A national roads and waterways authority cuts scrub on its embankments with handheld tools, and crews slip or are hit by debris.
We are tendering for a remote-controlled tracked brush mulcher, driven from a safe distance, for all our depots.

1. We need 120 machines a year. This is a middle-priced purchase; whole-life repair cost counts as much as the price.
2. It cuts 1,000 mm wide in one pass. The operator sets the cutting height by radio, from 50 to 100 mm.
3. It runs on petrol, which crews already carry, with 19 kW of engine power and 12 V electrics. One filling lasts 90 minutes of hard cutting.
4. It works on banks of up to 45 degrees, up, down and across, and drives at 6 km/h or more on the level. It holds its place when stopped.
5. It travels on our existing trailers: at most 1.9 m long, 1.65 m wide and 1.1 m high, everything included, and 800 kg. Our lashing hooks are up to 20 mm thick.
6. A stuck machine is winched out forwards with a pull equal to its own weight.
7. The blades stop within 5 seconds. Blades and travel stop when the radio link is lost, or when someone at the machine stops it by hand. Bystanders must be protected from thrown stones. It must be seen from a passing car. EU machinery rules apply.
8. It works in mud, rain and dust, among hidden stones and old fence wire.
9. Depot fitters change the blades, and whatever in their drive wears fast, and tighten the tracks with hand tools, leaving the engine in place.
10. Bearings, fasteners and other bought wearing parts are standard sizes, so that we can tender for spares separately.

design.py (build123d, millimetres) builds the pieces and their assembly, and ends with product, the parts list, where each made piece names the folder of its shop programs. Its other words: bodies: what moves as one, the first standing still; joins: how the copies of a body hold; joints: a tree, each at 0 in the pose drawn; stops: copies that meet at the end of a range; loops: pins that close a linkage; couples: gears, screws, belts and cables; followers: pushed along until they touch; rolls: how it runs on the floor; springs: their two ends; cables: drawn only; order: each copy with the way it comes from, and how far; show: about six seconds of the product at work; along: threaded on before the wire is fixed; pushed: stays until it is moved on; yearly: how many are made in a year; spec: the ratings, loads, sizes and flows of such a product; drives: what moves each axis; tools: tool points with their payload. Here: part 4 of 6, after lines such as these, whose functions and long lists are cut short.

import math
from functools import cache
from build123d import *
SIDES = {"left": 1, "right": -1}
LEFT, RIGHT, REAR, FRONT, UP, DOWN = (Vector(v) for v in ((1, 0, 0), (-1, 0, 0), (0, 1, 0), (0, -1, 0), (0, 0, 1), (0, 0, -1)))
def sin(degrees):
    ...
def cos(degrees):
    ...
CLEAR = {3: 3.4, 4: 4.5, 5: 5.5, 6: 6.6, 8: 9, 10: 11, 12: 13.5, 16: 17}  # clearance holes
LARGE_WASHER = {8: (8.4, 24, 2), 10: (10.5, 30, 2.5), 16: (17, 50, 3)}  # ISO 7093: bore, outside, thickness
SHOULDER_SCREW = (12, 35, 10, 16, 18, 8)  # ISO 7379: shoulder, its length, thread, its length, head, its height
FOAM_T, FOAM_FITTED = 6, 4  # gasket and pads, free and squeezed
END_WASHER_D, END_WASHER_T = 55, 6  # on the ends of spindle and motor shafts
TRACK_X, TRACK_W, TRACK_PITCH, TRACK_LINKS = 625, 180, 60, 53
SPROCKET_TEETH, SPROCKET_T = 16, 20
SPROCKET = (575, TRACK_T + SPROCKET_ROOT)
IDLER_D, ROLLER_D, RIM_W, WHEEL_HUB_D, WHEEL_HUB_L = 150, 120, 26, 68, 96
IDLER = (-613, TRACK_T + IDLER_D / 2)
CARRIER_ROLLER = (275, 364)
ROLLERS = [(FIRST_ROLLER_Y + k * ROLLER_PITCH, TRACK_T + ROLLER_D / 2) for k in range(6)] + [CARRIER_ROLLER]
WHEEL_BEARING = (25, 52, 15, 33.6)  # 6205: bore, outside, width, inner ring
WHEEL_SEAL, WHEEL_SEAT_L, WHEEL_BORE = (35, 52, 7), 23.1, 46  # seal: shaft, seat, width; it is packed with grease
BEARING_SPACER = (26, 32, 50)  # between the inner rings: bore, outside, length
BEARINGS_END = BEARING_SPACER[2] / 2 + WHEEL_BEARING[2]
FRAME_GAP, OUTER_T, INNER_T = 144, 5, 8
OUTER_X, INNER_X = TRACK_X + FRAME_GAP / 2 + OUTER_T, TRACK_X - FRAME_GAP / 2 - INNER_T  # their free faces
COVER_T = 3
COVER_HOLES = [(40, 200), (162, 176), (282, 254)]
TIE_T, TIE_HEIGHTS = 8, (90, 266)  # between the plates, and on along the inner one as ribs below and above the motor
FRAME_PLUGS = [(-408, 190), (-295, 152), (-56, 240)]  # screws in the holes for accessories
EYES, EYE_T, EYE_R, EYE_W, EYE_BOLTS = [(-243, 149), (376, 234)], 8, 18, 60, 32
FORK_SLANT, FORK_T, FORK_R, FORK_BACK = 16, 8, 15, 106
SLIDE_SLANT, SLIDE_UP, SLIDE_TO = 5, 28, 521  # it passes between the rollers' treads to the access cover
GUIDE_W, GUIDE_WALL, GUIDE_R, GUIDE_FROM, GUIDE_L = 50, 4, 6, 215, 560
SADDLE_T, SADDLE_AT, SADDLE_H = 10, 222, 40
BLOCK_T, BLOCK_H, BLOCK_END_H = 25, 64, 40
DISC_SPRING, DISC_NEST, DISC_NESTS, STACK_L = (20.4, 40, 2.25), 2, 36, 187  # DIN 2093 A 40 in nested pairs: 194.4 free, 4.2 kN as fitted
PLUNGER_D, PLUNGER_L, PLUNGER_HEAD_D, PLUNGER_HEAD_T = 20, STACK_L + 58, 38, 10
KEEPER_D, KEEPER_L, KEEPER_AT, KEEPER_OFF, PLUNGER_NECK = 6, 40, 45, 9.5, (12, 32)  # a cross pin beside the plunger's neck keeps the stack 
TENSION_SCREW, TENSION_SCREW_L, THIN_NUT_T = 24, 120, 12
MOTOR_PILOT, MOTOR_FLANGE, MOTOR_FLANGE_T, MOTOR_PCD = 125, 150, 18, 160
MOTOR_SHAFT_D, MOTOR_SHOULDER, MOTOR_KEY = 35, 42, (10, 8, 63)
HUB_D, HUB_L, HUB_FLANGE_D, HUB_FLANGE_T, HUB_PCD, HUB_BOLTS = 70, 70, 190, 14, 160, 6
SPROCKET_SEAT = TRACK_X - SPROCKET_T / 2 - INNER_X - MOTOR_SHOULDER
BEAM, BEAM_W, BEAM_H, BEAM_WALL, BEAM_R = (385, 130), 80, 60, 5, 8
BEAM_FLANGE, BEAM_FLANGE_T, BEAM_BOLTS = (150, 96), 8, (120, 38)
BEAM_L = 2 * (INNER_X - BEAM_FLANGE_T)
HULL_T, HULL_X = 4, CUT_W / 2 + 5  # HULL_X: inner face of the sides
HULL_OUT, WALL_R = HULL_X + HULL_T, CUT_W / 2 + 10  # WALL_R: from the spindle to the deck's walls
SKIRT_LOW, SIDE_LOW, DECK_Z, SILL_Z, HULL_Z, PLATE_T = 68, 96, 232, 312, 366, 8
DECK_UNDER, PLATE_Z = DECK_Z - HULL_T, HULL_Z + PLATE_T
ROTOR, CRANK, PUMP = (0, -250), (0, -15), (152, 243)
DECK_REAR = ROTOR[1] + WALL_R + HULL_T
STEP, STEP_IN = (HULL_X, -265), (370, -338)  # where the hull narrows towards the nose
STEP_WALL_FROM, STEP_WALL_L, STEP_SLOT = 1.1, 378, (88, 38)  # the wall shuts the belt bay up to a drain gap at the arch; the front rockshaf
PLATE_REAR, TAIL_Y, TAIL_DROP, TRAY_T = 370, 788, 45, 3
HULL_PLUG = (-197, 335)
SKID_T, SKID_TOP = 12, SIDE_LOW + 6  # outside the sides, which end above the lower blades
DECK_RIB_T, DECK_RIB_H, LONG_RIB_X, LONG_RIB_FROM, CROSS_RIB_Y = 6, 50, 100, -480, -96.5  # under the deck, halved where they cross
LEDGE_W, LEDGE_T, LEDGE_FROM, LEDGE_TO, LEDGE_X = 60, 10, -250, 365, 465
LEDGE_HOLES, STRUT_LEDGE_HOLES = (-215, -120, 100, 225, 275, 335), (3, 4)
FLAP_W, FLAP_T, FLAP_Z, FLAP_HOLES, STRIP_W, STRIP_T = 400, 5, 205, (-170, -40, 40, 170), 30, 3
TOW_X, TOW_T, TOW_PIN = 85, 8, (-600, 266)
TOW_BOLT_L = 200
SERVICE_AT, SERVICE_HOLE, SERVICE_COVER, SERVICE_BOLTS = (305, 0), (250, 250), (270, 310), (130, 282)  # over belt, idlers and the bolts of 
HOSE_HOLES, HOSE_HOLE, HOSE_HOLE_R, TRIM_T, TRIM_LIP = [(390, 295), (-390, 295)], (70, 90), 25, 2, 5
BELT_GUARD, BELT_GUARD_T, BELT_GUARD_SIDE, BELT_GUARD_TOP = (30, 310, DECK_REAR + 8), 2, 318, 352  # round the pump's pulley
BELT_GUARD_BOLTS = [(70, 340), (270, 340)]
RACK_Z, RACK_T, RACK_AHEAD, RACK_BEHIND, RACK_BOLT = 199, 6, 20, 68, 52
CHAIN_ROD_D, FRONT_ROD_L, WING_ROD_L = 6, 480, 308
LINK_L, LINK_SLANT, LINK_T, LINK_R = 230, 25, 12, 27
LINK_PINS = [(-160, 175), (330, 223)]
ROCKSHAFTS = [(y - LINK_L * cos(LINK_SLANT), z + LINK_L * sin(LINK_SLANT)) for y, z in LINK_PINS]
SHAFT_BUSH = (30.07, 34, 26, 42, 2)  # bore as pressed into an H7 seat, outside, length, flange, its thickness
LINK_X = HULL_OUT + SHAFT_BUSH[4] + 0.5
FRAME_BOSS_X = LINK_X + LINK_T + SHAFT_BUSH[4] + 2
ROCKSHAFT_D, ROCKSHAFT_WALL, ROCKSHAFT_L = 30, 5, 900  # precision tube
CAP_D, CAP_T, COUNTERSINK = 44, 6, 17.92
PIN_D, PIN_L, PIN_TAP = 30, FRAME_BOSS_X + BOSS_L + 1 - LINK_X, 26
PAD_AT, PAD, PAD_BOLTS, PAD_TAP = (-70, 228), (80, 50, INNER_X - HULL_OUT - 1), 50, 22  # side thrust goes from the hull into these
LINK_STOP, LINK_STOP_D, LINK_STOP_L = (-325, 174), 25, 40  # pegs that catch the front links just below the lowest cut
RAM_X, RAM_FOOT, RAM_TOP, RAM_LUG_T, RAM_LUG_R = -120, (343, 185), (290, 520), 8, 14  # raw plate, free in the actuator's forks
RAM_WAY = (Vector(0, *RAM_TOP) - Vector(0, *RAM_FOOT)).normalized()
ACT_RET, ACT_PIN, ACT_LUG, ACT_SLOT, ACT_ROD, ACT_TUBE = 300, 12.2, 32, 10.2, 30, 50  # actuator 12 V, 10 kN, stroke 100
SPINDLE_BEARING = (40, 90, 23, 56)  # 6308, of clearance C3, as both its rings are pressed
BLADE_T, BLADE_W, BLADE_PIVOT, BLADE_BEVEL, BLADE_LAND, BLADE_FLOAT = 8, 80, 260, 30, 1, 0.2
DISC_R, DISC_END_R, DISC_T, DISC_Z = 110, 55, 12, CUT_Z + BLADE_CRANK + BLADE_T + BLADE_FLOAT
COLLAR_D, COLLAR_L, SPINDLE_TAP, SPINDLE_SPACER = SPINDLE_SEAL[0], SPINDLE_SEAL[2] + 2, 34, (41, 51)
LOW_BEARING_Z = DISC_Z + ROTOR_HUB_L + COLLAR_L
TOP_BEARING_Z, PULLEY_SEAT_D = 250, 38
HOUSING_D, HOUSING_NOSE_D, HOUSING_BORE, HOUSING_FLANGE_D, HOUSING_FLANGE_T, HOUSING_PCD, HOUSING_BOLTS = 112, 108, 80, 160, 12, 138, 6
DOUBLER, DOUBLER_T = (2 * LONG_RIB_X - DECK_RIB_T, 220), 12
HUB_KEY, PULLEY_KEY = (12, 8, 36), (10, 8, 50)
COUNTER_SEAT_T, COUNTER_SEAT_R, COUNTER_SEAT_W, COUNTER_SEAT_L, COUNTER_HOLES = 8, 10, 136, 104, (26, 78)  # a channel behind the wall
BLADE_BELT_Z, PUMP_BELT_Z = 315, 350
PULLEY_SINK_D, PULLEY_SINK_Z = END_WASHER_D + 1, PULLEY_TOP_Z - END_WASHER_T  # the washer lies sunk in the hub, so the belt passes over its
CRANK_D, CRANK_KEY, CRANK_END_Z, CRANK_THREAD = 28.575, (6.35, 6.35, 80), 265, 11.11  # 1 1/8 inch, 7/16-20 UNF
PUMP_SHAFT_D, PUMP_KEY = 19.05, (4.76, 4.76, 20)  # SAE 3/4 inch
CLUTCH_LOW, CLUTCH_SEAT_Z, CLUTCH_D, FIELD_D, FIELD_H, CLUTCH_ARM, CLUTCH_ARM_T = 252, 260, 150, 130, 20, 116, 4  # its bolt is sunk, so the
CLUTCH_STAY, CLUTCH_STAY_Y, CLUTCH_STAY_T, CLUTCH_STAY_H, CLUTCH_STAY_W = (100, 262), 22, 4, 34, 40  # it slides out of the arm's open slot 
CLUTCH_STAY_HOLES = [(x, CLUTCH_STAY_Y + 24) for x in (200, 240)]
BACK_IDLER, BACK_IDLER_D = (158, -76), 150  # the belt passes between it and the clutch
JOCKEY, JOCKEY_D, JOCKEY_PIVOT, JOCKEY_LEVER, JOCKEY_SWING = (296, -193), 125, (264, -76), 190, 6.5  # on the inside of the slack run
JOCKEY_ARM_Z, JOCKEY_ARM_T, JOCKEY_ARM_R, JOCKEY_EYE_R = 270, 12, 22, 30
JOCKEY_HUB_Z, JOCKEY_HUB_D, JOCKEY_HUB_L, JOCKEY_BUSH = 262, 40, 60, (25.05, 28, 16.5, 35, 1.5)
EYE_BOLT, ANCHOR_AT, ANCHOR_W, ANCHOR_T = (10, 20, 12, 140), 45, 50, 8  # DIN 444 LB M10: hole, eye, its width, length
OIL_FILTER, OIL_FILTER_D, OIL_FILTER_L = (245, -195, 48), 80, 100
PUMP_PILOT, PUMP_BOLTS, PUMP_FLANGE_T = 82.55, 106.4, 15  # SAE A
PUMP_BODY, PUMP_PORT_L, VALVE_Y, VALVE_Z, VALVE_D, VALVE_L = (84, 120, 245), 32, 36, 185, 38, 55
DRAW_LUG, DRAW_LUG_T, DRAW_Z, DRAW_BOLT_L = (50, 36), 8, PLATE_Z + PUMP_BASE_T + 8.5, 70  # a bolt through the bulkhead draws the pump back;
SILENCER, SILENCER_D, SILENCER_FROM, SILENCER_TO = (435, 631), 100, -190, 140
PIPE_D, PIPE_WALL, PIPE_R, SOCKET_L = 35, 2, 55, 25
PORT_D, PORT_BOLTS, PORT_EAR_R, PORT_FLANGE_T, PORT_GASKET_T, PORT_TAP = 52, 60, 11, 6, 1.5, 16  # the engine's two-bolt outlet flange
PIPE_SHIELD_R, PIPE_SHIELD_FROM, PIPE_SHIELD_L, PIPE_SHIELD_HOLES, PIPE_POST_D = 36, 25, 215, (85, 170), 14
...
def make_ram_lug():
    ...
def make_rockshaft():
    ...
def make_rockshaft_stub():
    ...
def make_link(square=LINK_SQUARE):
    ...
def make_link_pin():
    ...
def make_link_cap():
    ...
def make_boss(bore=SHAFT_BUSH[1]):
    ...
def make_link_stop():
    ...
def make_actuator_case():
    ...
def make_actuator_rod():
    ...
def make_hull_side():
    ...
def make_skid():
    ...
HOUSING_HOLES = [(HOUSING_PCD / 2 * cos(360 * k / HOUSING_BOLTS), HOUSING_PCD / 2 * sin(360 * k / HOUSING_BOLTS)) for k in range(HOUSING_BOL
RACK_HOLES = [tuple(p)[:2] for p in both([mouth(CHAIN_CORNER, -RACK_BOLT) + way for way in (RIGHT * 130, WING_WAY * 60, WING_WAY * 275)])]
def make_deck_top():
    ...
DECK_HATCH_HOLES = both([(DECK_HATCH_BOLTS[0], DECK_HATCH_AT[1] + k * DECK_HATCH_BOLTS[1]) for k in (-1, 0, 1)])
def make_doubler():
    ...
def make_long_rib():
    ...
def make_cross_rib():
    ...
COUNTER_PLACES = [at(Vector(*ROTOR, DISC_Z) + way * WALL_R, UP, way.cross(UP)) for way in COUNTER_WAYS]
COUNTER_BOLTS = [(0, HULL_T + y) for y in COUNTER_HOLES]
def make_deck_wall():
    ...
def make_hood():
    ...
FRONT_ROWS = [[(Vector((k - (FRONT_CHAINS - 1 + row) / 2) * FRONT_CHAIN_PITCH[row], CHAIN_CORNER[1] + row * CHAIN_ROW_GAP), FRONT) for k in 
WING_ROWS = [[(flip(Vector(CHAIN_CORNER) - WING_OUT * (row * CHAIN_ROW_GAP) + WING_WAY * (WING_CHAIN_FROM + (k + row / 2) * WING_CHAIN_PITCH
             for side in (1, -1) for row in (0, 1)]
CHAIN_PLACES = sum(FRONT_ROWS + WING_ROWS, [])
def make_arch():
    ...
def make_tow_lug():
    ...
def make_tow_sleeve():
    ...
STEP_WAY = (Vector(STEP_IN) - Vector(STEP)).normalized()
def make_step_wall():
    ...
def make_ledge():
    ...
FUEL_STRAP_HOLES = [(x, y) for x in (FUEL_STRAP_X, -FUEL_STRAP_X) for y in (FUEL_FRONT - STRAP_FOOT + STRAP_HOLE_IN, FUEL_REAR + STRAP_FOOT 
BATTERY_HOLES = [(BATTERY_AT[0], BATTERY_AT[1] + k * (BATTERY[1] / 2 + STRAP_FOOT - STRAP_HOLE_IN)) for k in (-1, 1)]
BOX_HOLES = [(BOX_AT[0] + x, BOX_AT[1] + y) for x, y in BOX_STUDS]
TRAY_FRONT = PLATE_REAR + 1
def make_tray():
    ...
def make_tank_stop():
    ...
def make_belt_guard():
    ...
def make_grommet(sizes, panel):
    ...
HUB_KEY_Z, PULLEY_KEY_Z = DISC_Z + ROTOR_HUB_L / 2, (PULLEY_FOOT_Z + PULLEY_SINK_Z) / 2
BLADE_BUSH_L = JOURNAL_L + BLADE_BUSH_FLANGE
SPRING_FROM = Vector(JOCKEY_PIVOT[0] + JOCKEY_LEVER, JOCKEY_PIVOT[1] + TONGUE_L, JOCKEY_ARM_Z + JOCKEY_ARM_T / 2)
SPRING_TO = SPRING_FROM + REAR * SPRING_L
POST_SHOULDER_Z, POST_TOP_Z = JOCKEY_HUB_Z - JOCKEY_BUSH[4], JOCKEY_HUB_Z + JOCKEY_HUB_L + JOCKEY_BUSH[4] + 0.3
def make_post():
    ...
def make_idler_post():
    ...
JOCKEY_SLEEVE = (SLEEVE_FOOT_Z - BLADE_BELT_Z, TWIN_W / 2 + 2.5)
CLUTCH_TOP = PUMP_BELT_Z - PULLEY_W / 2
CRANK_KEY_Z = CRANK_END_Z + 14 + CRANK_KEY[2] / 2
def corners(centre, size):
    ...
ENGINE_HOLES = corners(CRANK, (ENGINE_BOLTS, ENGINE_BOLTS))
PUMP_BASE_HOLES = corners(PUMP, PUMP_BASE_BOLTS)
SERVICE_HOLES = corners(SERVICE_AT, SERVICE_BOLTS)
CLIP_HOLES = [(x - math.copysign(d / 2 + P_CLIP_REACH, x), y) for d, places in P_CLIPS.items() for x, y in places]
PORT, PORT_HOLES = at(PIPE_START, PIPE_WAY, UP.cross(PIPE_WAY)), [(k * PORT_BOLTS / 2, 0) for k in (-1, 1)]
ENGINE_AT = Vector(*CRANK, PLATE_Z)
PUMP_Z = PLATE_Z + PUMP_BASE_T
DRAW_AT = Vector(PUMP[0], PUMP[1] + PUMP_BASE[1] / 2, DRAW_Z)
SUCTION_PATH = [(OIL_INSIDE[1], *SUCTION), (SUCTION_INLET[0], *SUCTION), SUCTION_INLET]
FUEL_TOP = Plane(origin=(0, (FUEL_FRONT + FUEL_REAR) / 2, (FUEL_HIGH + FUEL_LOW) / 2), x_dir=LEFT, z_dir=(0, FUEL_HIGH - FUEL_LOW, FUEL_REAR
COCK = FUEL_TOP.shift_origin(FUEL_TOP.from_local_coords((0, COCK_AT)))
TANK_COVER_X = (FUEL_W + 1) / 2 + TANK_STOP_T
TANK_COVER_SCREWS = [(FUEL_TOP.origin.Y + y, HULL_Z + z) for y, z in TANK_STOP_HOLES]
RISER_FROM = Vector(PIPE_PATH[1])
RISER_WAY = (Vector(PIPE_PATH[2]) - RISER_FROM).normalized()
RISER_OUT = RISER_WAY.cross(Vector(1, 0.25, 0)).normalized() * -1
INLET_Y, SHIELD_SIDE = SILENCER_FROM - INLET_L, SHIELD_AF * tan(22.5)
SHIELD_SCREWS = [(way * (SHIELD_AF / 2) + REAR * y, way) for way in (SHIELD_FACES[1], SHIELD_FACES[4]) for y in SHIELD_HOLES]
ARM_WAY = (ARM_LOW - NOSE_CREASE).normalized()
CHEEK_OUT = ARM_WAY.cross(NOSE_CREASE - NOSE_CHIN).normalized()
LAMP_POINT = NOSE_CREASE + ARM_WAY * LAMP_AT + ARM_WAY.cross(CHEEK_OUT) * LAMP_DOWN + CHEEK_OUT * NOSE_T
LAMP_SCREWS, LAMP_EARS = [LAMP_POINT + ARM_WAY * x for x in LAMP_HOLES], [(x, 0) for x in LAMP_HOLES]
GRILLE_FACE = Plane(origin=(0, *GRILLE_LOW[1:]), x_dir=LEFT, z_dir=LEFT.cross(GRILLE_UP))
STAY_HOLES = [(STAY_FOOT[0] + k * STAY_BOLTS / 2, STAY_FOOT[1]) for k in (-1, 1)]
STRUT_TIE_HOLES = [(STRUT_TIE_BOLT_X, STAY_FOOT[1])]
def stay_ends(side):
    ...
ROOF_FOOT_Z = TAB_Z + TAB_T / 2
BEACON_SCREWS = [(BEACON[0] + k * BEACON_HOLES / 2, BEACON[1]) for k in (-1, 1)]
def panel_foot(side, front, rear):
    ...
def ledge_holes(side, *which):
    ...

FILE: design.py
def make_hatch():
    y0, y1, z0, z1 = HATCH
    with BuildPart() as hatch:
        with BuildSketch(Plane.YZ):
            outline([(y0, z0), (y1, z0), (y1, z1), (y0, z1)], 4)
            holes(HATCH_HOLES, CLEAR[5])
        extrude(amount=PANEL_T)
    return hatch.part


def make_slotted_guard():
    (rear, _), _, (front, _) = SLOTTED_SIDE
    tops = [flip(p, -1) for p in ((PANEL_X, *SLOTTED_SIDE[-1]), SLOTTED_BEVEL, SLOTTED_FRONT)]
    feet = [Vector(p.X, p.Y, PLATE_Z) for p in tops]
    with BuildPart() as guard:
        add(folded(PANEL_T, PANEL_T, LEFT, [(-PANEL_X, *p) for p in SLOTTED_SIDE] + feet[:1], *([feet[k], tops[k], tops[k + 1], feet[k + 1]] for k in (0, 1)), panel_foot(-1, front + 16, rear - 6), corner=3))
        pierce(ledge_holes(-1, 0, 1), UP, CLEAR[10])
        for a, b in zip(feet, feet[1:]):
            with BuildSketch(Plane(origin=(a + b) * 0.5 - UP * PLATE_Z, x_dir=b - a, z_dir=(b - a).cross(UP))):
                half = (b - a).length / 2 - 15
                for z in SLOTTED_ROWS:
                    outline([(-half, z + 6), (half, z - 6), (half, z - 6 + SLOTTED_H), (-half, z + 6 + SLOTTED_H)], 2)
            extrude(amount=-PANEL_T, mode=Mode.SUBTRACT)
        with BuildSketch(Plane.YZ.offset(-PANEL_X)):
            for z in SLOTTED_ROWS:
                y = rear - 42 - (z - PLATE_Z) * 0.55
                outline([(front + 20, z - 12), (y, z + 16), (y - 10, z + 16 + SLOTTED_H), (front + 20, z - 12 + SLOTTED_H)], 2)
        extrude(amount=PANEL_T, mode=Mode.SUBTRACT)
    return guard.part


def make_strut(side):
    plate = [(side * PANEL_X, *p) for p in STRUT_OUTLINE]
    with BuildPart() as strut:
        add(folded(STRUT_T, STRUT_R, RIGHT * side, plate, panel_foot(side, plate[0][1], plate[-1][1]), flange(*plate[2:4], RIGHT * side, STRUT_SHELF), corner=3))
        pierce(ledge_holes(side, *STRUT_LEDGE_HOLES), UP, CLEAR[10])
        pierce([(side * x, y, STRUT_Z) for x, y in STAY_HOLES + STRUT_TIE_HOLES], UP, CLEAR[8])
        if side > 0:
            pierce([(*p, STRUT_Z) for p in SILENCER_BOLTS], UP, CLEAR[8])
    return strut.part


def make_strut_tie():
    width, high = STRUT_TIE
    with BuildPart() as tie:
        block(-STRUT_TIE_X, STRUT_TIE_X, -width / 2, width / 2, -high, 0)
        pierce([(x, 0, 0) for x, _ in both(STAY_HOLES + STRUT_TIE_HOLES)], UP, 8, 2 * high)
    return tie.part


# ---------------------------------------------------------------- control box, about the middle of its floor
LID_Z = BOX[2] + FOAM_FITTED
LID_SIZE = [size + 2 * (LID_BAR[1] + BOX_T) for size in BOX[:2]]
LID_SCREWS = [(Vector(side * LID_SIZE[0] / 2, k * LID_SCREW_Y, LID_Z - LID_SCREW_DOWN), LEFT * side) for side in (1, -1) for k in (1, -1)]
GLAND_PLACES = [(Vector(side * BOX[0] / 2, y, GLAND_Z), LEFT * side) for side in (1, -1) for y in GLANDS]
BOARD_POSTS = corners((0, 0), BOARD_HOLES) + [(0, k * BOARD_HOLES[1] / 2) for k in (-1, 1)]  # the middle pair bears the push on a fuse
BOARD_SCREWS, RADIO_SCREWS = [(BOARD_AT + x, y) for x, y in BOARD_POSTS], [(RADIO_AT, k * RADIO_HOLES / 2) for k in (-1, 1)]


def open_box(size, z, way, high):
    """A floor with four walls; the corners are welded shut, and drawn open as they leave the brake"""
    floor = both([(size[0] / 2, -size[1] / 2, z), (size[0] / 2, size[1] / 2, z)])
    return folded(BOX_T, BOX_T, way, floor, *(flange(a, b, way, high, BOX_T + 0.2) for a, b in zip(floor, floor[1:] + floor[:1])))

def make_control_box():
    with BuildPart() as box:
        add(open_box(BOX, 0, UP, BOX[2]))
        pierce([(*p, 0) for p in BOX_STUDS], UP, 6)
        pierce([(*p, 0) for p in BOARD_SCREWS + RADIO_SCREWS], UP, STANDOFF_D)
        pierce([p for p, _ in GLAND_PLACES], LEFT, GLAND_D + 0.3)
    return box.part


@cache
def make_lid_bar():
    length, t, high = LID_BAR
    with BuildPart() as bar:
        with BuildSketch():
            Rectangle(length, high)
            holes([(k * LID_SCREW_Y, 0) for k in (-1, 1)], 5)
        extrude(amount=t)
    return bar.part


@cache
def make_box_stud():
    with BuildPart() as stud:
        round_bar(6, 0, STUD_L)
        chamfer(rims(stud, STUD_L), 0.6)
    return stud.part


def make_box_lid():
    with BuildPart() as lid:
        add(open_box(LID_SIZE, LID_Z + BOX_T, DOWN, LID_H + BOX_T))
        pierce([(x, 0, LID_Z) for x in (STOP_AT, KEY_AT, AERIAL_AT)], UP, SWITCH_HOLE)
        pierce([p for p, _ in LID_SCREWS], LEFT, CLEAR[5])
    return lid.part


def make_lid_gasket():
    with BuildPart() as gasket:
        with BuildSketch():
            RectangleRounded(BOX[0] + 10, BOX[1] + 10, 3)
            RectangleRounded(BOX[0] - 16, BOX[1] - 16, 4, mode=Mode.SUBTRACT)
        extrude(amount=-FOAM_T)
    return gasket.part


def make_controller_board():
    with BuildPart() as board:
        with BuildSketch():
            Rectangle(*BOARD)
            holes(BOARD_POSTS, 3.2)
        extrude(amount=BOARD_T)
    return board.part


@cache
def make_standoff():
    with BuildPart() as standoff:
        round_bar(STANDOFF_D, 0, STANDOFF_L)
        round_bar(STANDOFF_KNURL, 0, BOX_T)
        round_bar(3, STANDOFF_L - STANDOFF_TAP, STANDOFF_L, Mode.SUBTRACT)
    return standoff.part


def make_radio():
    with BuildPart() as radio:
        with BuildSketch():
            RectangleRounded(*RADIO[:2], 6)
        extrude(amount=RADIO[2])
        with BuildSketch():
            SlotCenterToCenter(RADIO_HOLES, 10, rotation=90)
            holes([(0, y) for _, y in RADIO_SCREWS], CLEAR[3])
        extrude(amount=RADIO_EAR)
    return radio.part


@cache
def make_gland():
    with BuildPart() as gland:
        add(hex_bar(25, 0, 17))
        round_bar(24, 17, GLAND_L)
        fillet(rims(gland, GLAND_L), 4)
        round_bar(GLAND_D, -9, 0)
        round_bar(13, -9, GLAND_L, Mode.SUBTRACT)
    return gland.part


@cache
def make_panel_nut(d, flats):
    with BuildPart() as nut:
        add(hex_bar(flats, 0, 6))
        round_bar(d, 0, 6, Mode.SUBTRACT)
    return nut.part


def switch_body():
    """A 22 mm operator; its contact blocks are no wider than the hole."""
    round_bar(29.5, 0, 11)
    round_bar(22, -13, 0)
    block(-7, 7, -8, 8, -SWITCH_DEEP, -13)


def make_stop_button():
    with BuildPart() as button:
        round_bar(40, 20, 39)
        fillet(rims(button, 39), 9)
        round_bar(18, 0, 20)
        switch_body()
    return button.part


def make_aerial():
    with BuildPart() as aerial:
        round_bar(48, 0, 20)
        fillet(rims(aerial, 20), 10)
        round_bar(22, -13, 0)
    return aerial.part


def make_key_switch():
    with BuildPart() as switch:
        switch_body()
        round_bar(18, 0, 18)
        with BuildSketch(Plane.XZ):
            with Locations((0, 30)):
                RectangleRounded(20, 26, 6)
        extrude(amount=1, both=True)
    return switch.part


# ---------------------------------------------------------------- where the copies stand, left before right and front before rear
HERE = [Location()]
FORK_WAY, SLIDE_WAY, LINK_WAY = (Vector(0, cos(slant), sin(slant)) for slant in (FORK_SLANT, SLIDE_SLANT, -LINK_SLANT))


def stood(points, z, way=UP):
    """Places at points of the plan."""
    return [at((*tuple(p)[:2], z), way) for p in points]


def outward(x, points, way=1, x_dir=FRONT):
    """Places at points of the side view on both sides, their z pointing outward or, with way -1, inward."""
    return [at((side * x, *p), LEFT * (side * way), x_dir) for side in SIDES.values() for p in points]


def on(places, *heights, points=((0, 0),), way=UP):
    """Places along the z of other places."""
    return [place * at((*p, z), way) for place in places for z in heights for p in points]


def keyed(places, d, key, z):
    return [place * Location((d / 2 - key_depth(key), 0, z)) for place in places]


def turned_over(point):
    """A flat piece on the left, and the same turned over on the right."""
    return [Location(point), Location(flip(point, -1), (0, 180, 0))]


WHEELS = outward(TRACK_X, ROLLERS) + outward(TRACK_X, [IDLER])
TENSIONERS = [at(Vector(side * TRACK_X, *IDLER) + LEFT.cross(SLIDE_WAY) * SLIDE_UP, SLIDE_WAY, RIGHT) for side in SIDES.values()]
PLUNGER_TOP, BLOCK_AT = SLIDE_TO + STACK_L + PLUNGER_HEAD_T, GUIDE_FROM + GUIDE_L
TENSION_RANGE = [-6, BLOCK_AT - PLUNGER_TOP]  # from a new track's limit, with 20 more of thread for a worn one, back to the block
SCREW_RANGE = [TENSION_RANGE[0], TENSION_RANGE[1] + BLOCK_T + THIN_NUT_T + 1]  # on until it leaves block and nut
MOTORS, HUB_END = outward(INNER_X, [SPROCKET]), MOTOR_SHOULDER + HUB_L
TRACK_FRAME = {
    "Rubber track": [Location((side * TRACK_X, 0, 0)) for side in SIDES.values()],
    "Left outer plate": HERE,
    "Right outer plate": HERE,
    "Inner plate": [Location((side * (INNER_X + INNER_T / 2), 0, 0)) for side in SIDES.values()],
    "Frame boss": outward(FRAME_BOSS_X, LINK_PINS, -1),
    "Frame bush": outward(FRAME_BOSS_X, LINK_PINS, -1),
    "Frame tie": [turned_over((TRACK_X, 0, z))[k] for k in (0, 1) for z in TIE_HEIGHTS],
    "Link stop": outward(INNER_X + INNER_T, [LINK_STOP], -1),
    "Slide pad": [at((side * (INNER_X - PAD[2] / 2), *PAD_AT), REAR, DOWN * side) for side in SIDES.values()],
    "Pad bolt": outward(INNER_X + INNER_T, PAD_HOLES),
    "Saddle": on(TENSIONERS, SADDLE_AT),
    "Guide": on(TENSIONERS, GUIDE_FROM),
    "Screw block": on(TENSIONERS, BLOCK_AT),
    "Access cover": [Location((side * (OUTER_X + COVER_T / 2), 0, 0)) for side in SIDES.values()],
    "Cover bolt": outward(OUTER_X + COVER_T, COVER_HOLES),
    "Cover nut": outward(OUTER_X - OUTER_T, COVER_HOLES, -1),
    "Lashing eye": outward(OUTER_X, EYES, x_dir=UP),
    "Eye bolt": outward(OUTER_X + EYE_T, EYE_HOLES),
    "Eye nut": outward(OUTER_X - OUTER_T, EYE_HOLES, -1),
    "Frame plug screw": outward(OUTER_X, FRAME_PLUGS),
    "Roller": outward(TRACK_X, ROLLERS),
    "Idler": outward(TRACK_X, [IDLER]),
    "Wheel bearing inner ring": on(WHEELS, -BEARINGS_END, BEARING_SPACER[2] / 2),
    "Wheel bearing outer ring": on(WHEELS, -BEARINGS_END, BEARING_SPACER[2] / 2),
    "Bearing spacer": on(WHEELS, -BEARING_SPACER[2] / 2),
    "Wheel seal": [place * at(way * (WHEEL_HUB_L / 2), -way) for place in WHEELS for way in (DOWN, UP)],
    "Axle": WHEELS,
    "Axle spacer": on(WHEELS, BEARINGS_END),
    "Outer axle bolt": outward(OUTER_X, ROLLERS[:-1]),
    "Carrier axle bolt": outward(OUTER_X, [CARRIER_ROLLER]),
    "Inner axle bolt": outward(INNER_X, ROLLERS, -1),
    "Idler axle bolt": [at((side * TRACK_X + k * (FRAME_GAP / 2 + FORK_T), *IDLER), LEFT * k) for side in SIDES.values() for k in (1, -1)],
    "Fork": [at((side * TRACK_X, *IDLER), FORK_WAY, RIGHT) for side in SIDES.values()],
    "Slide": TENSIONERS,
    "Disc spring stack": on(TENSIONERS, SLIDE_TO),
    "Plunger": on(TENSIONERS, SLIDE_TO + STACK_L),
    "Keeper pin": on(TENSIONERS, SLIDE_TO - KEEPER_AT, points=[(-KEEPER_L / 2, KEEPER_OFF)], way=LEFT),
    "Tension screw": on(TENSIONERS, PLUNGER_TOP + TENSION_SCREW_L),
    "Tension lock nut": on(TENSIONERS, BLOCK_AT + BLOCK_T),
    "Wheel motor": MOTORS,
    "Wheel motor shaft": MOTORS,
    "Motor bolt": on(MOTORS, INNER_T, points=MOTOR_HOLES),
    "Motor nut": on(MOTORS, -MOTOR_FLANGE_T, points=MOTOR_HOLES, way=DOWN),
    "Motor key": keyed(MOTORS, MOTOR_SHAFT_D, MOTOR_KEY, MOTOR_KEY_Z),
    "Sprocket hub": on(MOTORS, MOTOR_SHOULDER),
    "Hub washer": on(MOTORS, HUB_END),
    "Hub bolt": on(MOTORS, HUB_END + END_WASHER_T),
    "Sprocket": on(MOTORS, MOTOR_SHOULDER + SPROCKET_SEAT),
    "Sprocket bolt": on(MOTORS, MOTOR_SHOULDER + SPROCKET_SEAT + SPROCKET_T, points=HUB_HOLES),
    "Cross beam": [at((-BEAM_L / 2, *BEAM), LEFT, REAR)],
    "Beam flange": [Location((side * (INNER_X - BEAM_FLANGE_T / 2), 0, 0)) for side in SIDES.values()],
    "Beam bolt": outward(INNER_X - BEAM_FLANGE_T, BEAM_HOLES, -1),
    "Beam nut": outward(INNER_X + INNER_T, BEAM_HOLES),
    "Actuator lug": [Location((RAM_X, 0, 0))],
}

RAM_EYES = [(RAM_FOOT, ACT_LUG / 2), (RAM_TOP, ACT_ROD / 2)]
LINK_ENDS = [(side, point) for point in ROCKSHAFTS for side in SIDES.values()]
PIN_PLACES = [at((side * LINK_X, *p), LEFT * side) for p in LINK_PINS for side in SIDES.values()]
LIFT = {
    "Rockshaft": [at((0, *p), LEFT, LINK_WAY) for p in ROCKSHAFTS],
    "Rockshaft stub": [at((side * ROCKSHAFT_L / 2, *p), LEFT * side, LINK_WAY) for side, p in LINK_ENDS],
    "Link": [at((side * (LINK_X + LINK_T / 2), *p), LEFT, LINK_WAY) for side, p in LINK_ENDS],
    "Link pin": PIN_PLACES,
    "Pin washer": on(PIN_PLACES, PIN_L),
    "Pin bolt": on(PIN_PLACES, PIN_L + LARGE_WASHER[16][2]),
    "Link cap": [at((side * (LINK_X + LINK_T), *p), LEFT * side) for side, p in LINK_ENDS],
    "Cap screw": [at((side * (LINK_X + LINK_T + CAP_T), *p), LEFT * side) for side, p in LINK_ENDS],
    "Actuator case": [at((RAM_X, *RAM_FOOT), RAM_WAY, LEFT)],
    "Actuator rod": [at(Vector(RAM_X, *RAM_TOP) - RAM_WAY * ACT_RET, RAM_WAY, LEFT)],
    "Actuator bolt": [at((RAM_X + half, *p), LEFT) for p, half in RAM_EYES],
    "Actuator nut": [at((RAM_X + half - SHOULDER_SCREW[1], *p), RIGHT) for p, half in RAM_EYES],
}

ROTOR_AT, CRANK_AT, PUMP_AT = [Location(ROTOR)], [Location(CRANK)], [Location(PUMP)]
POSTS, SPRING_END = [Location(JOCKEY_PIVOT)], SPRING_TO + REAR * 0.3
ANCHOR = SPRING_END + REAR * ANCHOR_AT
CHAIN_RODS = [at((row[0][0] + row[-1][0]) * 0.5 + UP * (RACK_Z + CHAIN_ROD_D / 2), row[-1][0] - row[0][0]) for row in FRONT_ROWS + WING_ROWS]
DECK = {
    "Deck top": HERE,
    "Doubler": on(ROTOR_AT, DECK_UNDER - DOUBLER_T),
    "Long rib": [Location((side * LONG_RIB_X, 0, 0)) for side in SIDES.values()],
    "Cross rib": [Location((0, CROSS_RIB_Y, 0))],
    "Deck wall": HERE,
    "Hull side": [Location((side * (HULL_X + HULL_T / 2), 0, 0)) for side in SIDES.values()],
    "Skid": [Location((side * (HULL_OUT + SKID_T / 2), 0, 0)) for side in SIDES.values()],
    "Hull plug screw": outward(HULL_OUT, [HULL_PLUG]),
    "Boss": outward(HULL_OUT, ROCKSHAFTS),
    "Rockshaft bush": outward(HULL_OUT, ROCKSHAFTS),
    "Hood": HERE,
    "Arch": HERE,
    "Tow lug": [Location((side * TOW_X, 0, 0)) for side in SIDES.values()],
    "Tow sleeve": [at((TOW_T / 2 - TOW_X, *TOW_PIN), LEFT)],
    "Tow bolt": [at((TOW_X + TOW_T / 2, *TOW_PIN), LEFT)],
    "Tow nut": [at((-TOW_X - TOW_T / 2, *TOW_PIN), RIGHT)],
    "Step wall": [at(flip(Vector(*STEP, DECK_Z) + STEP_WAY * STEP_WALL_FROM, side), flip(STEP_WAY, side).cross(UP), flip(STEP_WAY, side)) for side in SIDES.values()],
    "Ledge": turned_over((-LEDGE_X, 0, HULL_Z - LEDGE_T / 2))[::-1],
    "Tray": HERE,
    "Tank stop": [Location((side * (FUEL_W + TANK_STOP_T + 1) / 2, FUEL_TOP.origin.Y, HULL_Z)) for side in SIDES.values()],
    "Grommet": stood([GROMMET_AT], HULL_Z),
    "Belt guard": HERE,
    "Belt guard bolt": [at((x, TRAY_FRONT + TRAY_T + BELT_GUARD_T, z), REAR) for x, z in BELT_GUARD_BOLTS],
    "Belt guard nut": [at((x, TRAY_FRONT, z), FRONT) for x, z in BELT_GUARD_BOLTS],
    "Post": POSTS,
    "Post washer": on(POSTS, POST_TOP_Z),
    "Post bolt": on(POSTS, POST_TOP_Z + LARGE_WASHER[10][2]),
    "Idler post": [Location(BACK_IDLER)],
    "Back idler sleeve": stood([BACK_IDLER], BLADE_BELT_Z),
    "Back idler bolt": stood([BACK_IDLER], BLADE_BELT_Z + JOCKEY_SLEEVE[1]),
    "Chain rack": HERE,
    "Rack lip": HERE,
    "Chain": [at(point + UP * (RACK_Z + CHAIN_ROD_D), UP, out) for point, out in CHAIN_PLACES],
    "Front chain rod": CHAIN_RODS[:len(FRONT_ROWS)],
    "Wing chain rod": CHAIN_RODS[len(FRONT_ROWS):],
    "Rack spacer": stood(RACK_HOLES, RACK_Z),
    "Rack bolt": stood(RACK_HOLES, DECK_Z),
    "Rack nut": stood(RACK_HOLES, RACK_Z - RACK_T, DOWN),
    "Flap": [Location((0, DECK_REAR, 0))],
    "Flap strip": [Location((0, DECK_REAR + FLAP_T, FLAP_Z))],
    "Flap bolt": [at((x, DECK_REAR + FLAP_T + STRIP_T, FLAP_Z), REAR) for x in FLAP_HOLES],
    "Flap nut": [at((x, DECK_REAR - HULL_T, FLAP_Z), FRONT) for x in FLAP_HOLES],
    "Counter blade": COUNTER_PLACES,
    "Counter seat": COUNTER_PLACES,
    "Counter blade bolt": on(COUNTER_PLACES, 0, points=COUNTER_BOLTS, way=DOWN),
    "Counter blade nut": on(COUNTER_PLACES, DISC_T + COUNTER_SEAT_T, points=COUNTER_BOLTS),
    "Spindle housing": ROTOR_AT,
    "Housing bolt": on(ROTOR_AT, DECK_Z + HOUSING_FLANGE_T, points=HOUSING_HOLES),
    "Spindle bearing outer ring": on(ROTOR_AT, LOW_BEARING_Z, TOP_BEARING_Z),
    "Spindle seal": on(ROTOR_AT, LOW_BEARING_Z - COLLAR_L + 1),
    "Blade belt": [Location((0, 0, BLADE_BELT_Z))],
    "Jockey spring": [at(SPRING_FROM, REAR, UP)],
    "Spring anchor": [Location((ANCHOR.X, ANCHOR.Y, DECK_Z))],
    "Spring eye bolt": [at(SPRING_END, FRONT, UP)],
    "Spring nut": [at(ANCHOR, FRONT), at(ANCHOR + REAR * ANCHOR_T, REAR)],
    "Clutch stay": HERE,
    "Clutch stay bolt": stood(CLUTCH_STAY_HOLES, DECK_Z + CLUTCH_STAY_T),
    "Clutch stay nut": stood(CLUTCH_STAY_HOLES, DECK_UNDER, DOWN),
    "Deck hatch": HERE,
    "Deck hatch bolt": stood(DECK_HATCH_HOLES, DECK_Z),  # heads tacked to the deck against turning; the lock nuts hold them
    "Deck hatch nut": stood(DECK_HATCH_HOLES, DECK_UNDER - HULL_T, DOWN),
}

BLADE_PIVOTS = [Location((ROTOR[0] + k * BLADE_PIVOT, ROTOR[1], 0), 90 - 90 * k) for k in (1, -1)]
ROTOR_SET = {
    "Spindle": ROTOR_AT,
    "Spindle bearing inner ring": on(ROTOR_AT, LOW_BEARING_Z, TOP_BEARING_Z),
    "Spindle spacer": on(ROTOR_AT, LOW_BEARING_Z + SPINDLE_BEARING[2]),
    "Rotor pulley": ROTOR_AT,
    "Pulley key": keyed(ROTOR_AT, PULLEY_SEAT_D, PULLEY_KEY, PULLEY_KEY_Z),
    "Rotor hub key": keyed(ROTOR_AT, SPINDLE_BEARING[0], HUB_KEY, HUB_KEY_Z),
    "Rotor hub": on(ROTOR_AT, DISC_Z),
    "Forestry plate": on(ROTOR_AT, DISC_Z),
    "Spindle washer": on(ROTOR_AT, PULLEY_SINK_Z) + on(ROTOR_AT, DISC_Z, way=DOWN),
    "Spindle bolt": on(ROTOR_AT, PULLEY_SINK_Z + END_WASHER_T) + on(ROTOR_AT, DISC_Z - END_WASHER_T, way=DOWN),
    "Blade bush": on(BLADE_PIVOTS, DISC_Z + DISC_T),
    "Blade cup": on(BLADE_PIVOTS, DISC_Z, way=DOWN),
    "Blade bolt": on(BLADE_PIVOTS, DISC_Z - BLADE_BUSH_L, way=DOWN),
    "Blade nut": on(BLADE_PIVOTS, DISC_Z + DISC_T + BLADE_BUSH_L),
}
BLADES = {
    "Lower blade": on(BLADE_PIVOTS, DISC_Z - BLADE_FLOAT - BLADE_T),
    "Upper blade": on(BLADE_PIVOTS, DISC_Z + DISC_T + BLADE_FLOAT),
}
JOCKEY_SET = {
    "Jockey arm": stood([JOCKEY_PIVOT], JOCKEY_ARM_Z),
    "Jockey hub": on(POSTS, JOCKEY_HUB_Z),
    "Jockey bush": on(POSTS, JOCKEY_HUB_Z, way=DOWN) + on(POSTS, JOCKEY_HUB_Z + JOCKEY_HUB_L),
    "Jockey sleeve": stood([JOCKEY], BLADE_BELT_Z),
    "Jockey bolt": stood([JOCKEY], BLADE_BELT_Z + JOCKEY_SLEEVE[1]),
    "Jockey wheel": stood([JOCKEY], BLADE_BELT_Z),
    "Back idler wheel": stood([BACK_IDLER], BLADE_BELT_Z),
}
CRANK_SET = {
    "Crankshaft": [Location(ENGINE_AT)],
    "Crank key": keyed(CRANK_AT, CRANK_D, CRANK_KEY, CRANK_KEY_Z),
    "Crank pulley": on(CRANK_AT, PUMP_BELT_Z),
    "Clutch rotor": CRANK_AT,
    "Crank bolt": on(CRANK_AT, CLUTCH_SEAT_Z, way=DOWN),
}
PUMP_SET = {
    "Pump shaft": on(PUMP_AT, PUMP_Z),
    "Pump key": keyed(PUMP_AT, PUMP_SHAFT_D, PUMP_KEY, PUMP_BELT_Z),
    "Pump pulley": on(PUMP_AT, PUMP_BELT_Z),
    "Pump pulley washer": on(PUMP_AT, CLUTCH_TOP, way=DOWN),
    "Pump pulley bolt": on(PUMP_AT, CLUTCH_TOP - LARGE_WASHER[8][2], way=DOWN),
}

PIPE_SHIELD_AT, SILENCER_AT = at(RISER_FROM, RISER_WAY, RISER_OUT), Location((SILENCER[0], 0, SILENCER[1]))
BARE_LEDGE_HOLES = [(1, 5), (-1, 2), (-1, 5)]
OIL_SOCKETS = [at((OIL_DRAIN[0], OIL_TANK[3], OIL_DRAIN[1]), REAR), at((OIL_TANK[0] + TROUGH_IN, *OIL_GLASS), RIGHT)]
PUMP_TOP, FILTER_TOP = PUMP_BODY[2] + PUMP_PORT_L, RETURN_FILTER_H + 30
ELBOWS = [Plane((*PUMP, PUMP_Z + PUMP_TOP), RIGHT, UP), Plane((*RETURN_FILTER, OIL_TANK[4] + SEAT_T + FILTER_TOP), FRONT, UP)]
POLES = [Vector(*BATTERY_AT, HULL_Z + STRAP_T + BATTERY[2] + POLE_H) + p for p in BATTERY_POLES]  # plus, minus
POWER = {
    "Engine plate": HERE,
    "Bulkhead": HERE,
    "Loom grommet": [at((x, BULKHEAD_Y, z), REAR) for x, z in LOOM_HOLES.values()],
    "Gallows": [Location((RAM_X, 0, 0))],
    "Plate bolt": [at(point) for side, k in BARE_LEDGE_HOLES for point in ledge_holes(side, k)],
    "Engine block": [Location(ENGINE_AT)],
    "Engine shroud": [Location(ENGINE_AT)],
    "Air cleaner": [Location(ENGINE_AT)],
    "Oil filter": [at(ENGINE_AT + OIL_FILTER, LEFT)],
    "Engine bolt": stood(ENGINE_HOLES, HULL_Z, DOWN),
    "Clutch field": CRANK_AT,
    "Service cover": stood([SERVICE_AT], PLATE_Z),
    "Service cover bolt": stood(SERVICE_HOLES, PLATE_Z + COVER_T),
    "Edge trim": stood(HOSE_HOLES, HULL_Z),
    "Large clip": [at((*p, PLATE_Z), UP, RIGHT) for p in P_CLIPS[22]],
    "Small clip": [at((*p, PLATE_Z), UP, LEFT) for p in P_CLIPS[12]],
    "Clip screw": stood(CLIP_HOLES, PLATE_Z + P_CLIP_LEGS),
    "Pump base": on(PUMP_AT, PLATE_Z),
    "Draw lug": [Location(DRAW_AT)],
    "Draw bolt": [at(DRAW_AT, FRONT, LEFT)],
    "Draw nut": [at((DRAW_AT.X, BULKHEAD_Y, DRAW_Z), REAR)],
    "Pump base washer": stood(PUMP_BASE_HOLES, PUMP_Z),
    "Pump base bolt": stood(PUMP_BASE_HOLES, PUMP_Z + LARGE_WASHER[8][2]),
    "Pump": on(PUMP_AT, PUMP_Z),
    "Pump bolt": on(PUMP_AT, PUMP_Z + PUMP_FLANGE_T, points=[(k * PUMP_BOLTS / 2, 0) for k in (-1, 1)]),
    "Pump belt": [Location((0, 0, PUMP_BELT_Z))],
    "Oil tank hood": HERE,
    "Oil tank trough": HERE,
    "Suction stub": [at(SUCTION_PATH[0], LEFT)],
    "Suction tube": HERE,
    "Baffle": HERE,
    "Oil socket": OIL_SOCKETS,
    "Drain plug": on(OIL_SOCKETS[:1], OIL_SOCKET[1]),
    "Sight glass": on(OIL_SOCKETS[1:], OIL_SOCKET[1]),
    "Oil tank bolt": stood(OIL_BOLTS, PLATE_Z + OIL_T),
    "Filter seat": stood([RETURN_FILTER], OIL_TANK[4]),
    "Return filter": stood([RETURN_FILTER], OIL_TANK[4] + SEAT_T),
    "Filter screw": stood([(RETURN_FILTER[0] + k * RETURN_BOLTS / 2, RETURN_FILTER[1]) for k in (-1, 1)], OIL_TANK[4] + SEAT_T + RETURN_FLANGE_T),
    "Hose elbow": list(map(Location, ELBOWS)),
    "Battery tray": stood([BATTERY_AT], HULL_Z),
    "Battery": stood([BATTERY_AT], HULL_Z + STRAP_T),
    "Battery strap": stood([BATTERY_AT], HULL_Z + STRAP_T),
    "Battery bolt": stood(BATTERY_HOLES, HULL_Z + 2 * STRAP_T),
    "Battery nut": stood(BATTERY_HOLES, HULL_Z - TRAY_T, DOWN),
    "Terminal fuse": [at(POLES[0], UP, REAR)],
    "Pole screw": [Location(POLES[0] + UP * FUSE_BAR_T), Location(POLES[1])],
    "Fuel tank": HERE,
    "Filler neck": stood([FILLER], FILLER_Z),
    "Fuel cap": stood([FILLER], FILLER_Z + NECK_L),
    "Tank bushing": [Location(COCK)],
    "Fuel cock": [Location(COCK)],
    "Fuel strap": [Location((side * FUEL_STRAP_X, 0, 0)) for side in SIDES.values()],
    "Strap pad": on([Location(FUEL_TOP)], FOAM_FITTED, points=[(side * FUEL_STRAP_X, 0) for side in SIDES.values()]),
    "Fuel strap bolt": stood(FUEL_STRAP_HOLES, HULL_Z + STRAP_T),
    "Fuel strap nut": stood(FUEL_STRAP_HOLES, HULL_Z - TRAY_T, DOWN),
    "Exhaust pipe": HERE,
    "Exhaust flange": [PORT],
    "Exhaust gasket": [PORT],
    "Exhaust bolt": on([PORT], PORT_FLANGE_T, points=PORT_HOLES),
    "Pipe sleeve": [SILENCER_AT * at(REAR * INLET_Y, REAR)],
    "Shield post": [PIPE_SHIELD_AT * at((PIPE_D / 2, 0, z), LEFT) for z in PIPE_SHIELD_HOLES],
    "Pipe shield": [PIPE_SHIELD_AT],
    "Pipe shield screw": [PIPE_SHIELD_AT * at((PIPE_SHIELD_R, 0, z), LEFT) for z in PIPE_SHIELD_HOLES],
    "Silencer": [SILENCER_AT],
    "Silencer clamp": [SILENCER_AT * at(REAR * (INLET_Y + 1), REAR, LEFT)],
    "Silencer bolt": stood(SILENCER_BOLTS, STRUT_Z - STRUT_T, DOWN),
    "Silencer shield": [SILENCER_AT],

    "Silencer shield screw": [SILENCER_AT * at(point, way) for point, way in SHIELD_SCREWS],
}

LAMPS = [at(flip(LAMP_POINT, side), flip(CHEEK_OUT, side), flip(ARM_WAY, side)) for side in SIDES.values()]
GRILLE_AT = [Location(GRILLE_FACE)]
SKIN = {
    "Nose": HERE,
    "Left nose arm": HERE,
    "Right nose arm": HERE,
    "Nose bolt": outward(HULL_OUT + NOSE_T, NOSE_BOLTS),
    "Nose nut": outward(HULL_X, NOSE_BOLTS, -1),
    "Lamp": LAMPS,
    "Lamp lens": on(LAMPS, LAMP[2] - LAMP_EAR, points=[(k * LENS_PITCH / 2, 0) for k in (-1, 1)]),
    "Lamp boot": on(LAMPS, 0, way=DOWN),
    "Lamp screw": on(LAMPS, LAMP_EAR, points=LAMP_EARS),
    "Lamp nut": on(LAMPS, -NOSE_T, points=LAMP_EARS, way=DOWN),
    "Grille": HERE,
    "Grille bolt": stood(GRILLE_FOOT_HOLES, NOSE_Z - NOSE_T, DOWN),
    "Grille nut": stood(GRILLE_FOOT_HOLES, NOSE_Z + GRILLE_T),
    "Grille screw": stood(GRILLE_TOP_HOLES, GRILLE_HIGH[2]),
    "Oil cooler": on(GRILLE_AT, -GRILLE_T),
    "Cooler fan": on(GRILLE_AT, -GRILLE_T - COOLER[2], points=[(0, COOLER_FROM + COOLER[1] / 2)]),
    "Cooler screw": on(GRILLE_AT, 0, points=COOLER_HOLES),
    "Guard base": HERE,
    "Guard bolt": stood(GUARD_BOLTS, PLATE_Z + GUARD_T),
    "Short rib": [Location((k * RIB_PITCH, 0, 0)) for k in SHORT_RIBS],
    "Tall rib": [Location((k * RIB_PITCH, 0, 0)) for k in TALL_RIBS],
    "Wing rib": [at(flip(WING_RIB, side), UP, (side * sin(WING_RIB_SLANT), cos(WING_RIB_SLANT), 0)) for side in SIDES.values()],
    "Long rod": [at((0, *LONG_ROD), LEFT)],
    "Rib rod": [at((0, *RIB_ROD), LEFT)],
    "Top rod": [at((TALL_RIBS[1] * RIB_PITCH, *TOP_ROD), LEFT)],
    "Grille bar": HERE,
    "Left rail": HERE,
    "Right rail": HERE,
    "Rail foot": turned_over((0, 0, NOSE_Z + FOOT_T / 2)),
    "Rail foot bolt": stood(both(FOOT_HOLES), NOSE_Z + FOOT_T),
    "Rail foot nut": stood(both(FOOT_HOLES), NOSE_Z - NOSE_T, DOWN),
    "Rail tab": turned_over((0, 0, TAB_Z)),
    "Left stay": HERE,
    "Right stay": HERE,
    "Stay plate": [Location(stay_ends(side)[1]) for side in SIDES.values()],
    "Stay bolt": stood(both(STAY_HOLES), STRUT_Z + TAB_T),
    "Roof": HERE,
    "Roof bolt": stood(both(ROOF_BOLTS), TAB_Z - TAB_T / 2, DOWN),
    "Roof nut": stood(both(ROOF_BOLTS), ROOF_FOOT_Z + ROOF_T),
    "Beacon": stood([BEACON], ROOF_Z),
    "Beacon lens": stood([BEACON], ROOF_Z + BEACON_BASE[1]),
    "Beacon cap": stood([BEACON], ROOF_Z + BEACON_BASE[1] + BEACON_LENS[1]),
    "Beacon boot": stood([BEACON], ROOF_Z, DOWN),
    "Beacon screw": stood(BEACON_SCREWS, ROOF_Z - ROOF_T, DOWN),
    "Side panel": HERE,
    "Hatch": [Location((PANEL_X, 0, 0))],
    "Hatch screw": [at((PANEL_X + PANEL_T, *p), LEFT) for p in HATCH_HOLES],
    "Hatch nut": [at((PANEL_X - PANEL_T, *p), RIGHT) for p in HATCH_HOLES],
    "Panel plug screw": [at((PANEL_X, *PANEL_PLUG), LEFT)],
    "Slotted guard": HERE,
    "Tank cover": HERE,
    "Tank cover screw": outward(TANK_COVER_X + TANK_COVER_T, TANK_COVER_SCREWS),
    "Left strut": HERE,
    "Right strut": HERE,
    "Strut tie": [Location((0, STAY_FOOT[1], STRUT_Z - STRUT_T))],
    "Strut tie bolt": stood(both(STRUT_TIE_HOLES), STRUT_Z),
    "Panel bolt": [at(Vector(point) + UP * (STRUT_T if k in STRUT_LEDGE_HOLES else PANEL_T)) for side in SIDES.values() for k in range(len(LEDGE_HOLES)) if (side, k) not in BARE_LEDGE_HOLES for point in ledge_holes(side, k)],
}

BOX_PLACE = stood([BOX_AT], HULL_Z)
CONTROLS = {
    "Control box": BOX_PLACE,
    "Lid bar": [BOX_PLACE[0] * at((side * BOX[0] / 2, 0, LID_Z - LID_SCREW_DOWN), LEFT * side, REAR) for side in (1, -1)],
    "Box stud": stood(BOX_HOLES, HULL_Z + BOX_T, DOWN),
    "Box nut": stood(BOX_HOLES, HULL_Z - TRAY_T, DOWN),
    "Standoff": on(BOX_PLACE, 0, points=BOARD_SCREWS + RADIO_SCREWS),
    "Controller board": on(BOX_PLACE, STANDOFF_L, points=[(BOARD_AT, 0)]),
    "Board screw": on(BOX_PLACE, STANDOFF_L + BOARD_T, points=BOARD_SCREWS),
    "Radio receiver": on(BOX_PLACE, STANDOFF_L, points=[(RADIO_AT, 0)]),
    "Radio screw": on(BOX_PLACE, STANDOFF_L + RADIO_EAR, points=RADIO_SCREWS),
    "Gland": [BOX_PLACE[0] * at(point, way) for point, way in GLAND_PLACES],
    "Gland nut": [BOX_PLACE[0] * at(point - way * BOX_T, -way) for point, way in GLAND_PLACES],
    "Lid gasket": on(BOX_PLACE, LID_Z),
    "Box lid": BOX_PLACE,
    "Lid screw": [BOX_PLACE[0] * at(point, way) for point, way in LID_SCREWS],
    "Stop button": on(BOX_PLACE, LID_Z + BOX_T, points=[(STOP_AT, 0)]),
    "Key switch": on(BOX_PLACE, LID_Z + BOX_T, points=[(KEY_AT, 0)]),
    "Aerial": on(BOX_PLACE, LID_Z + BOX_T, points=[(AERIAL_AT, 0)]),
    "Switch nut": on(BOX_PLACE, LID_Z, points=[(x, 0) for x in (STOP_AT, KEY_AT, AERIAL_AT)], way=DOWN),
}
PLACES = TRACK_FRAME | LIFT | DECK | ROTOR_SET | BLADES | JOCKEY_SET | CRANK_SET | PUMP_SET | POWER | SKIN | CONTROLS

if __name__ == "__main__":
    assembly = Compound(children=[
        *[place * make_track() for place in PLACES["Rubber track"]],  # Rubber track
        *[place * make_outer_plate(1) for place in PLACES["Left outer plate"]],  # Left outer plate
        *[place * make_outer_plate(-1) for place in PLACES["Right outer plate"]],  # Right outer plate
        *[place * make_inner_plate() for place in PLACES["Inner plate"]],  # Inner plate
        *[place * make_boss() for place in PLACES["Frame boss"]],  # Frame boss
        *[place * make_bush(SHAFT_BUSH) for place in PLACES["Frame bush"]],  # Frame bush
        *[place * make_frame_tie() for place in PLACES["Frame tie"]],  # Frame tie
        *[place * make_link_stop() for place in PLACES["Link stop"]],  # Link stop
        *[place * make_slide_pad() for place in PLACES["Slide pad"]],  # Slide pad
        *[place * make_bolt(8, 25) for place in PLACES["Pad bolt"]],  # Pad bolt
        *[place * make_saddle() for place in PLACES["Saddle"]],  # Saddle
        *[place * make_guide() for place in PLACES["Guide"]],  # Guide
        *[place * make_screw_block() for place in PLACES["Screw block"]],  # Screw block
        *[place * make_access_cover() for place in PLACES["Access cover"]],  # Access cover
        *[place * make_bolt(8, 16) for place in PLACES["Cover bolt"]],  # Cover bolt
        *[place * make_weld_nut(8) for place in PLACES["Cover nut"]],  # Cover nut
        *[place * make_lashing_eye() for place in PLACES["Lashing eye"]],  # Lashing eye
        *[place * make_bolt(10, 25) for place in PLACES["Eye bolt"]],  # Eye bolt
        *[place * make_weld_nut(10) for place in PLACES["Eye nut"]],  # Eye nut
        *[place * make_button_screw(6, 8) for place in PLACES["Frame plug screw"]],  # Frame plug screw
        *[place * make_roller() for place in PLACES["Roller"]],  # Roller
        *[place * make_idler() for place in PLACES["Idler"]],  # Idler
        *[place * make_inner_ring(WHEEL_BEARING) for place in PLACES["Wheel bearing inner ring"]],  # Wheel bearing inner ring
        *[place * make_outer_ring(WHEEL_BEARING) for place in PLACES["Wheel bearing outer ring"]],  # Wheel bearing outer ring
        *[place * make_bearing_spacer() for place in PLACES["Bearing spacer"]],  # Bearing spacer
        *[place * make_shaft_seal(WHEEL_SEAL) for place in PLACES["Wheel seal"]],  # Wheel seal
        *[place * make_axle() for place in PLACES["Axle"]],  # Axle
        *[place * make_axle_spacer() for place in PLACES["Axle spacer"]],  # Axle spacer
        *[place * make_bolt(12, 25) for place in PLACES["Outer axle bolt"]],  # Outer axle bolt
        *[place * make_bolt(12, 25) for place in PLACES["Carrier axle bolt"]],  # Carrier axle bolt
        *[place * make_bolt(12, 25) for place in PLACES["Inner axle bolt"]],  # Inner axle bolt
        *[place * make_bolt(12, 25) for place in PLACES["Idler axle bolt"]],  # Idler axle bolt
        *[place * make_fork() for place in PLACES["Fork"]],  # Fork
        *[place * make_slide() for place in PLACES["Slide"]],  # Slide
        *[place * make_spring_stack() for place in PLACES["Disc spring stack"]],  # Disc spring stack
        *[place * make_plunger() for place in PLACES["Plunger"]],  # Plunger
        *[place * make_keeper() for place in PLACES["Keeper pin"]],  # Keeper pin
        *[place * make_bolt(TENSION_SCREW, TENSION_SCREW_L) for place in PLACES["Tension screw"]],  # Tension screw
        *[place * make_nut(TENSION_SCREW, THIN_NUT_T) for place in PLACES["Tension lock nut"]],  # Tension lock nut
        *[place * make_wheel_motor() for place in PLACES["Wheel motor"]],  # Wheel motor
        *[place * make_motor_shaft() for place in PLACES["Wheel motor shaft"]],  # Wheel motor shaft
        *[place * make_bolt(12, 45) for place in PLACES["Motor bolt"]],  # Motor bolt
        *[place * make_lock_nut(12) for place in PLACES["Motor nut"]],  # Motor nut
        *[place * make_key(MOTOR_KEY) for place in PLACES["Motor key"]],  # Motor key
        *[place * make_sprocket_hub() for place in PLACES["Sprocket hub"]],  # Sprocket hub
        *[place * make_end_washer() for place in PLACES["Hub washer"]],  # Hub washer
        *[place * make_bolt(16, 35) for place in PLACES["Hub bolt"]],  # Hub bolt
        *[place * make_sprocket() for place in PLACES["Sprocket"]],  # Sprocket
        *[place * make_bolt(12, 35) for place in PLACES["Sprocket bolt"]],  # Sprocket bolt
        *[place * make_cross_beam() for place in PLACES["Cross beam"]],  # Cross beam
        *[place * make_beam_flange() for place in PLACES["Beam flange"]],  # Beam flange
        *[place * make_bolt(12, 30) for place in PLACES["Beam bolt"]],  # Beam bolt
        *[place * make_weld_nut(12) for place in PLACES["Beam nut"]],  # Beam nut
        *[place * make_ram_lug() for place in PLACES["Actuator lug"]],  # Actuator lug
        *[place * make_rockshaft() for place in PLACES["Rockshaft"]],  # Rockshaft
        *[place * make_rockshaft_stub() for place in PLACES["Rockshaft stub"]],  # Rockshaft stub
        *[place * make_link() for place in PLACES["Link"]],  # Link
        *[place * make_link_pin() for place in PLACES["Link pin"]],  # Link pin
        *[place * make_large_washer(16) for place in PLACES["Pin washer"]],  # Pin washer
        *[place * make_bolt(16, 25) for place in PLACES["Pin bolt"]],  # Pin bolt
        *[place * make_link_cap() for place in PLACES["Link cap"]],  # Link cap
        *[place * make_countersunk_screw() for place in PLACES["Cap screw"]],  # Cap screw
        *[place * make_actuator_case() for place in PLACES["Actuator case"]],  # Actuator case
        *[place * make_actuator_rod() for place in PLACES["Actuator rod"]],  # Actuator rod
        *[place * make_shoulder_screw() for place in PLACES["Actuator bolt"]],  # Actuator bolt
        *[place * make_lock_nut(10) for place in PLACES["Actuator nut"]],  # Actuator nut
        *[place * make_deck_top() for place in PLACES["Deck top"]],  # Deck top
        *[place * make_doubler() for place in PLACES["Doubler"]],  # Doubler
        *[place * make_long_rib() for place in PLACES["Long rib"]],  # Long rib
        *[place * make_cross_rib() for place in PLACES["Cross rib"]],  # Cross rib
        *[place * make_deck_wall() for place in PLACES["Deck wall"]],  # Deck wall
        *[place * make_hull_side() for place in PLACES["Hull side"]],  # Hull side
        *[place * make_skid() for place in PLACES["Skid"]],  # Skid
        *[place * make_button_screw(6, 8) for place in PLACES["Hull plug screw"]],  # Hull plug screw
        *[place * make_boss() for place in PLACES["Boss"]],  # Boss
        *[place * make_bush(SHAFT_BUSH) for place in PLACES["Rockshaft bush"]],  # Rockshaft bush
        *[place * make_hood() for place in PLACES["Hood"]],  # Hood
        *[place * make_arch() for place in PLACES["Arch"]],  # Arch
        *[place * make_tow_lug() for place in PLACES["Tow lug"]],  # Tow lug
        *[place * make_tow_sleeve() for place in PLACES["Tow sleeve"]],  # Tow sleeve
        *[place * make_bolt(16, TOW_BOLT_L) for place in PLACES["Tow bolt"]],  # Tow bolt
        *[place * make_lock_nut(16) for place in PLACES["Tow nut"]],  # Tow nut
        *[place * make_step_wall() for place in PLACES["Step wall"]],  # Step wall
        *[place * make_ledge() for place in PLACES["Ledge"]],  # Ledge
        *[place * make_tray() for place in PLACES["Tray"]],  # Tray
        *[place * make_tank_stop() for place in PLACES["Tank stop"]],  # Tank stop
        *[place * make_grommet(GROMMET, TRAY_T) for place in PLACES["Grommet"]],  # Grommet
        *[place * make_belt_guard() for place in PLACES["Belt guard"]],  # Belt guard
        *[place * make_bolt(8, 12) for place in PLACES["Belt guard bolt"]],  # Belt guard bolt
        *[place * make_weld_nut(8) for place in PLACES["Belt guard nut"]],  # Belt guard nut
        *[place * make_post() for place in PLACES["Post"]],  # Post
        *[place * make_large_washer(10) for place in PLACES["Post washer"]],  # Post washer
        *[place * make_bolt(10, 20) for place in PLACES["Post bolt"]],  # Post bolt
        *[place * make_idler_post() for place in PLACES["Idler post"]],  # Idler post
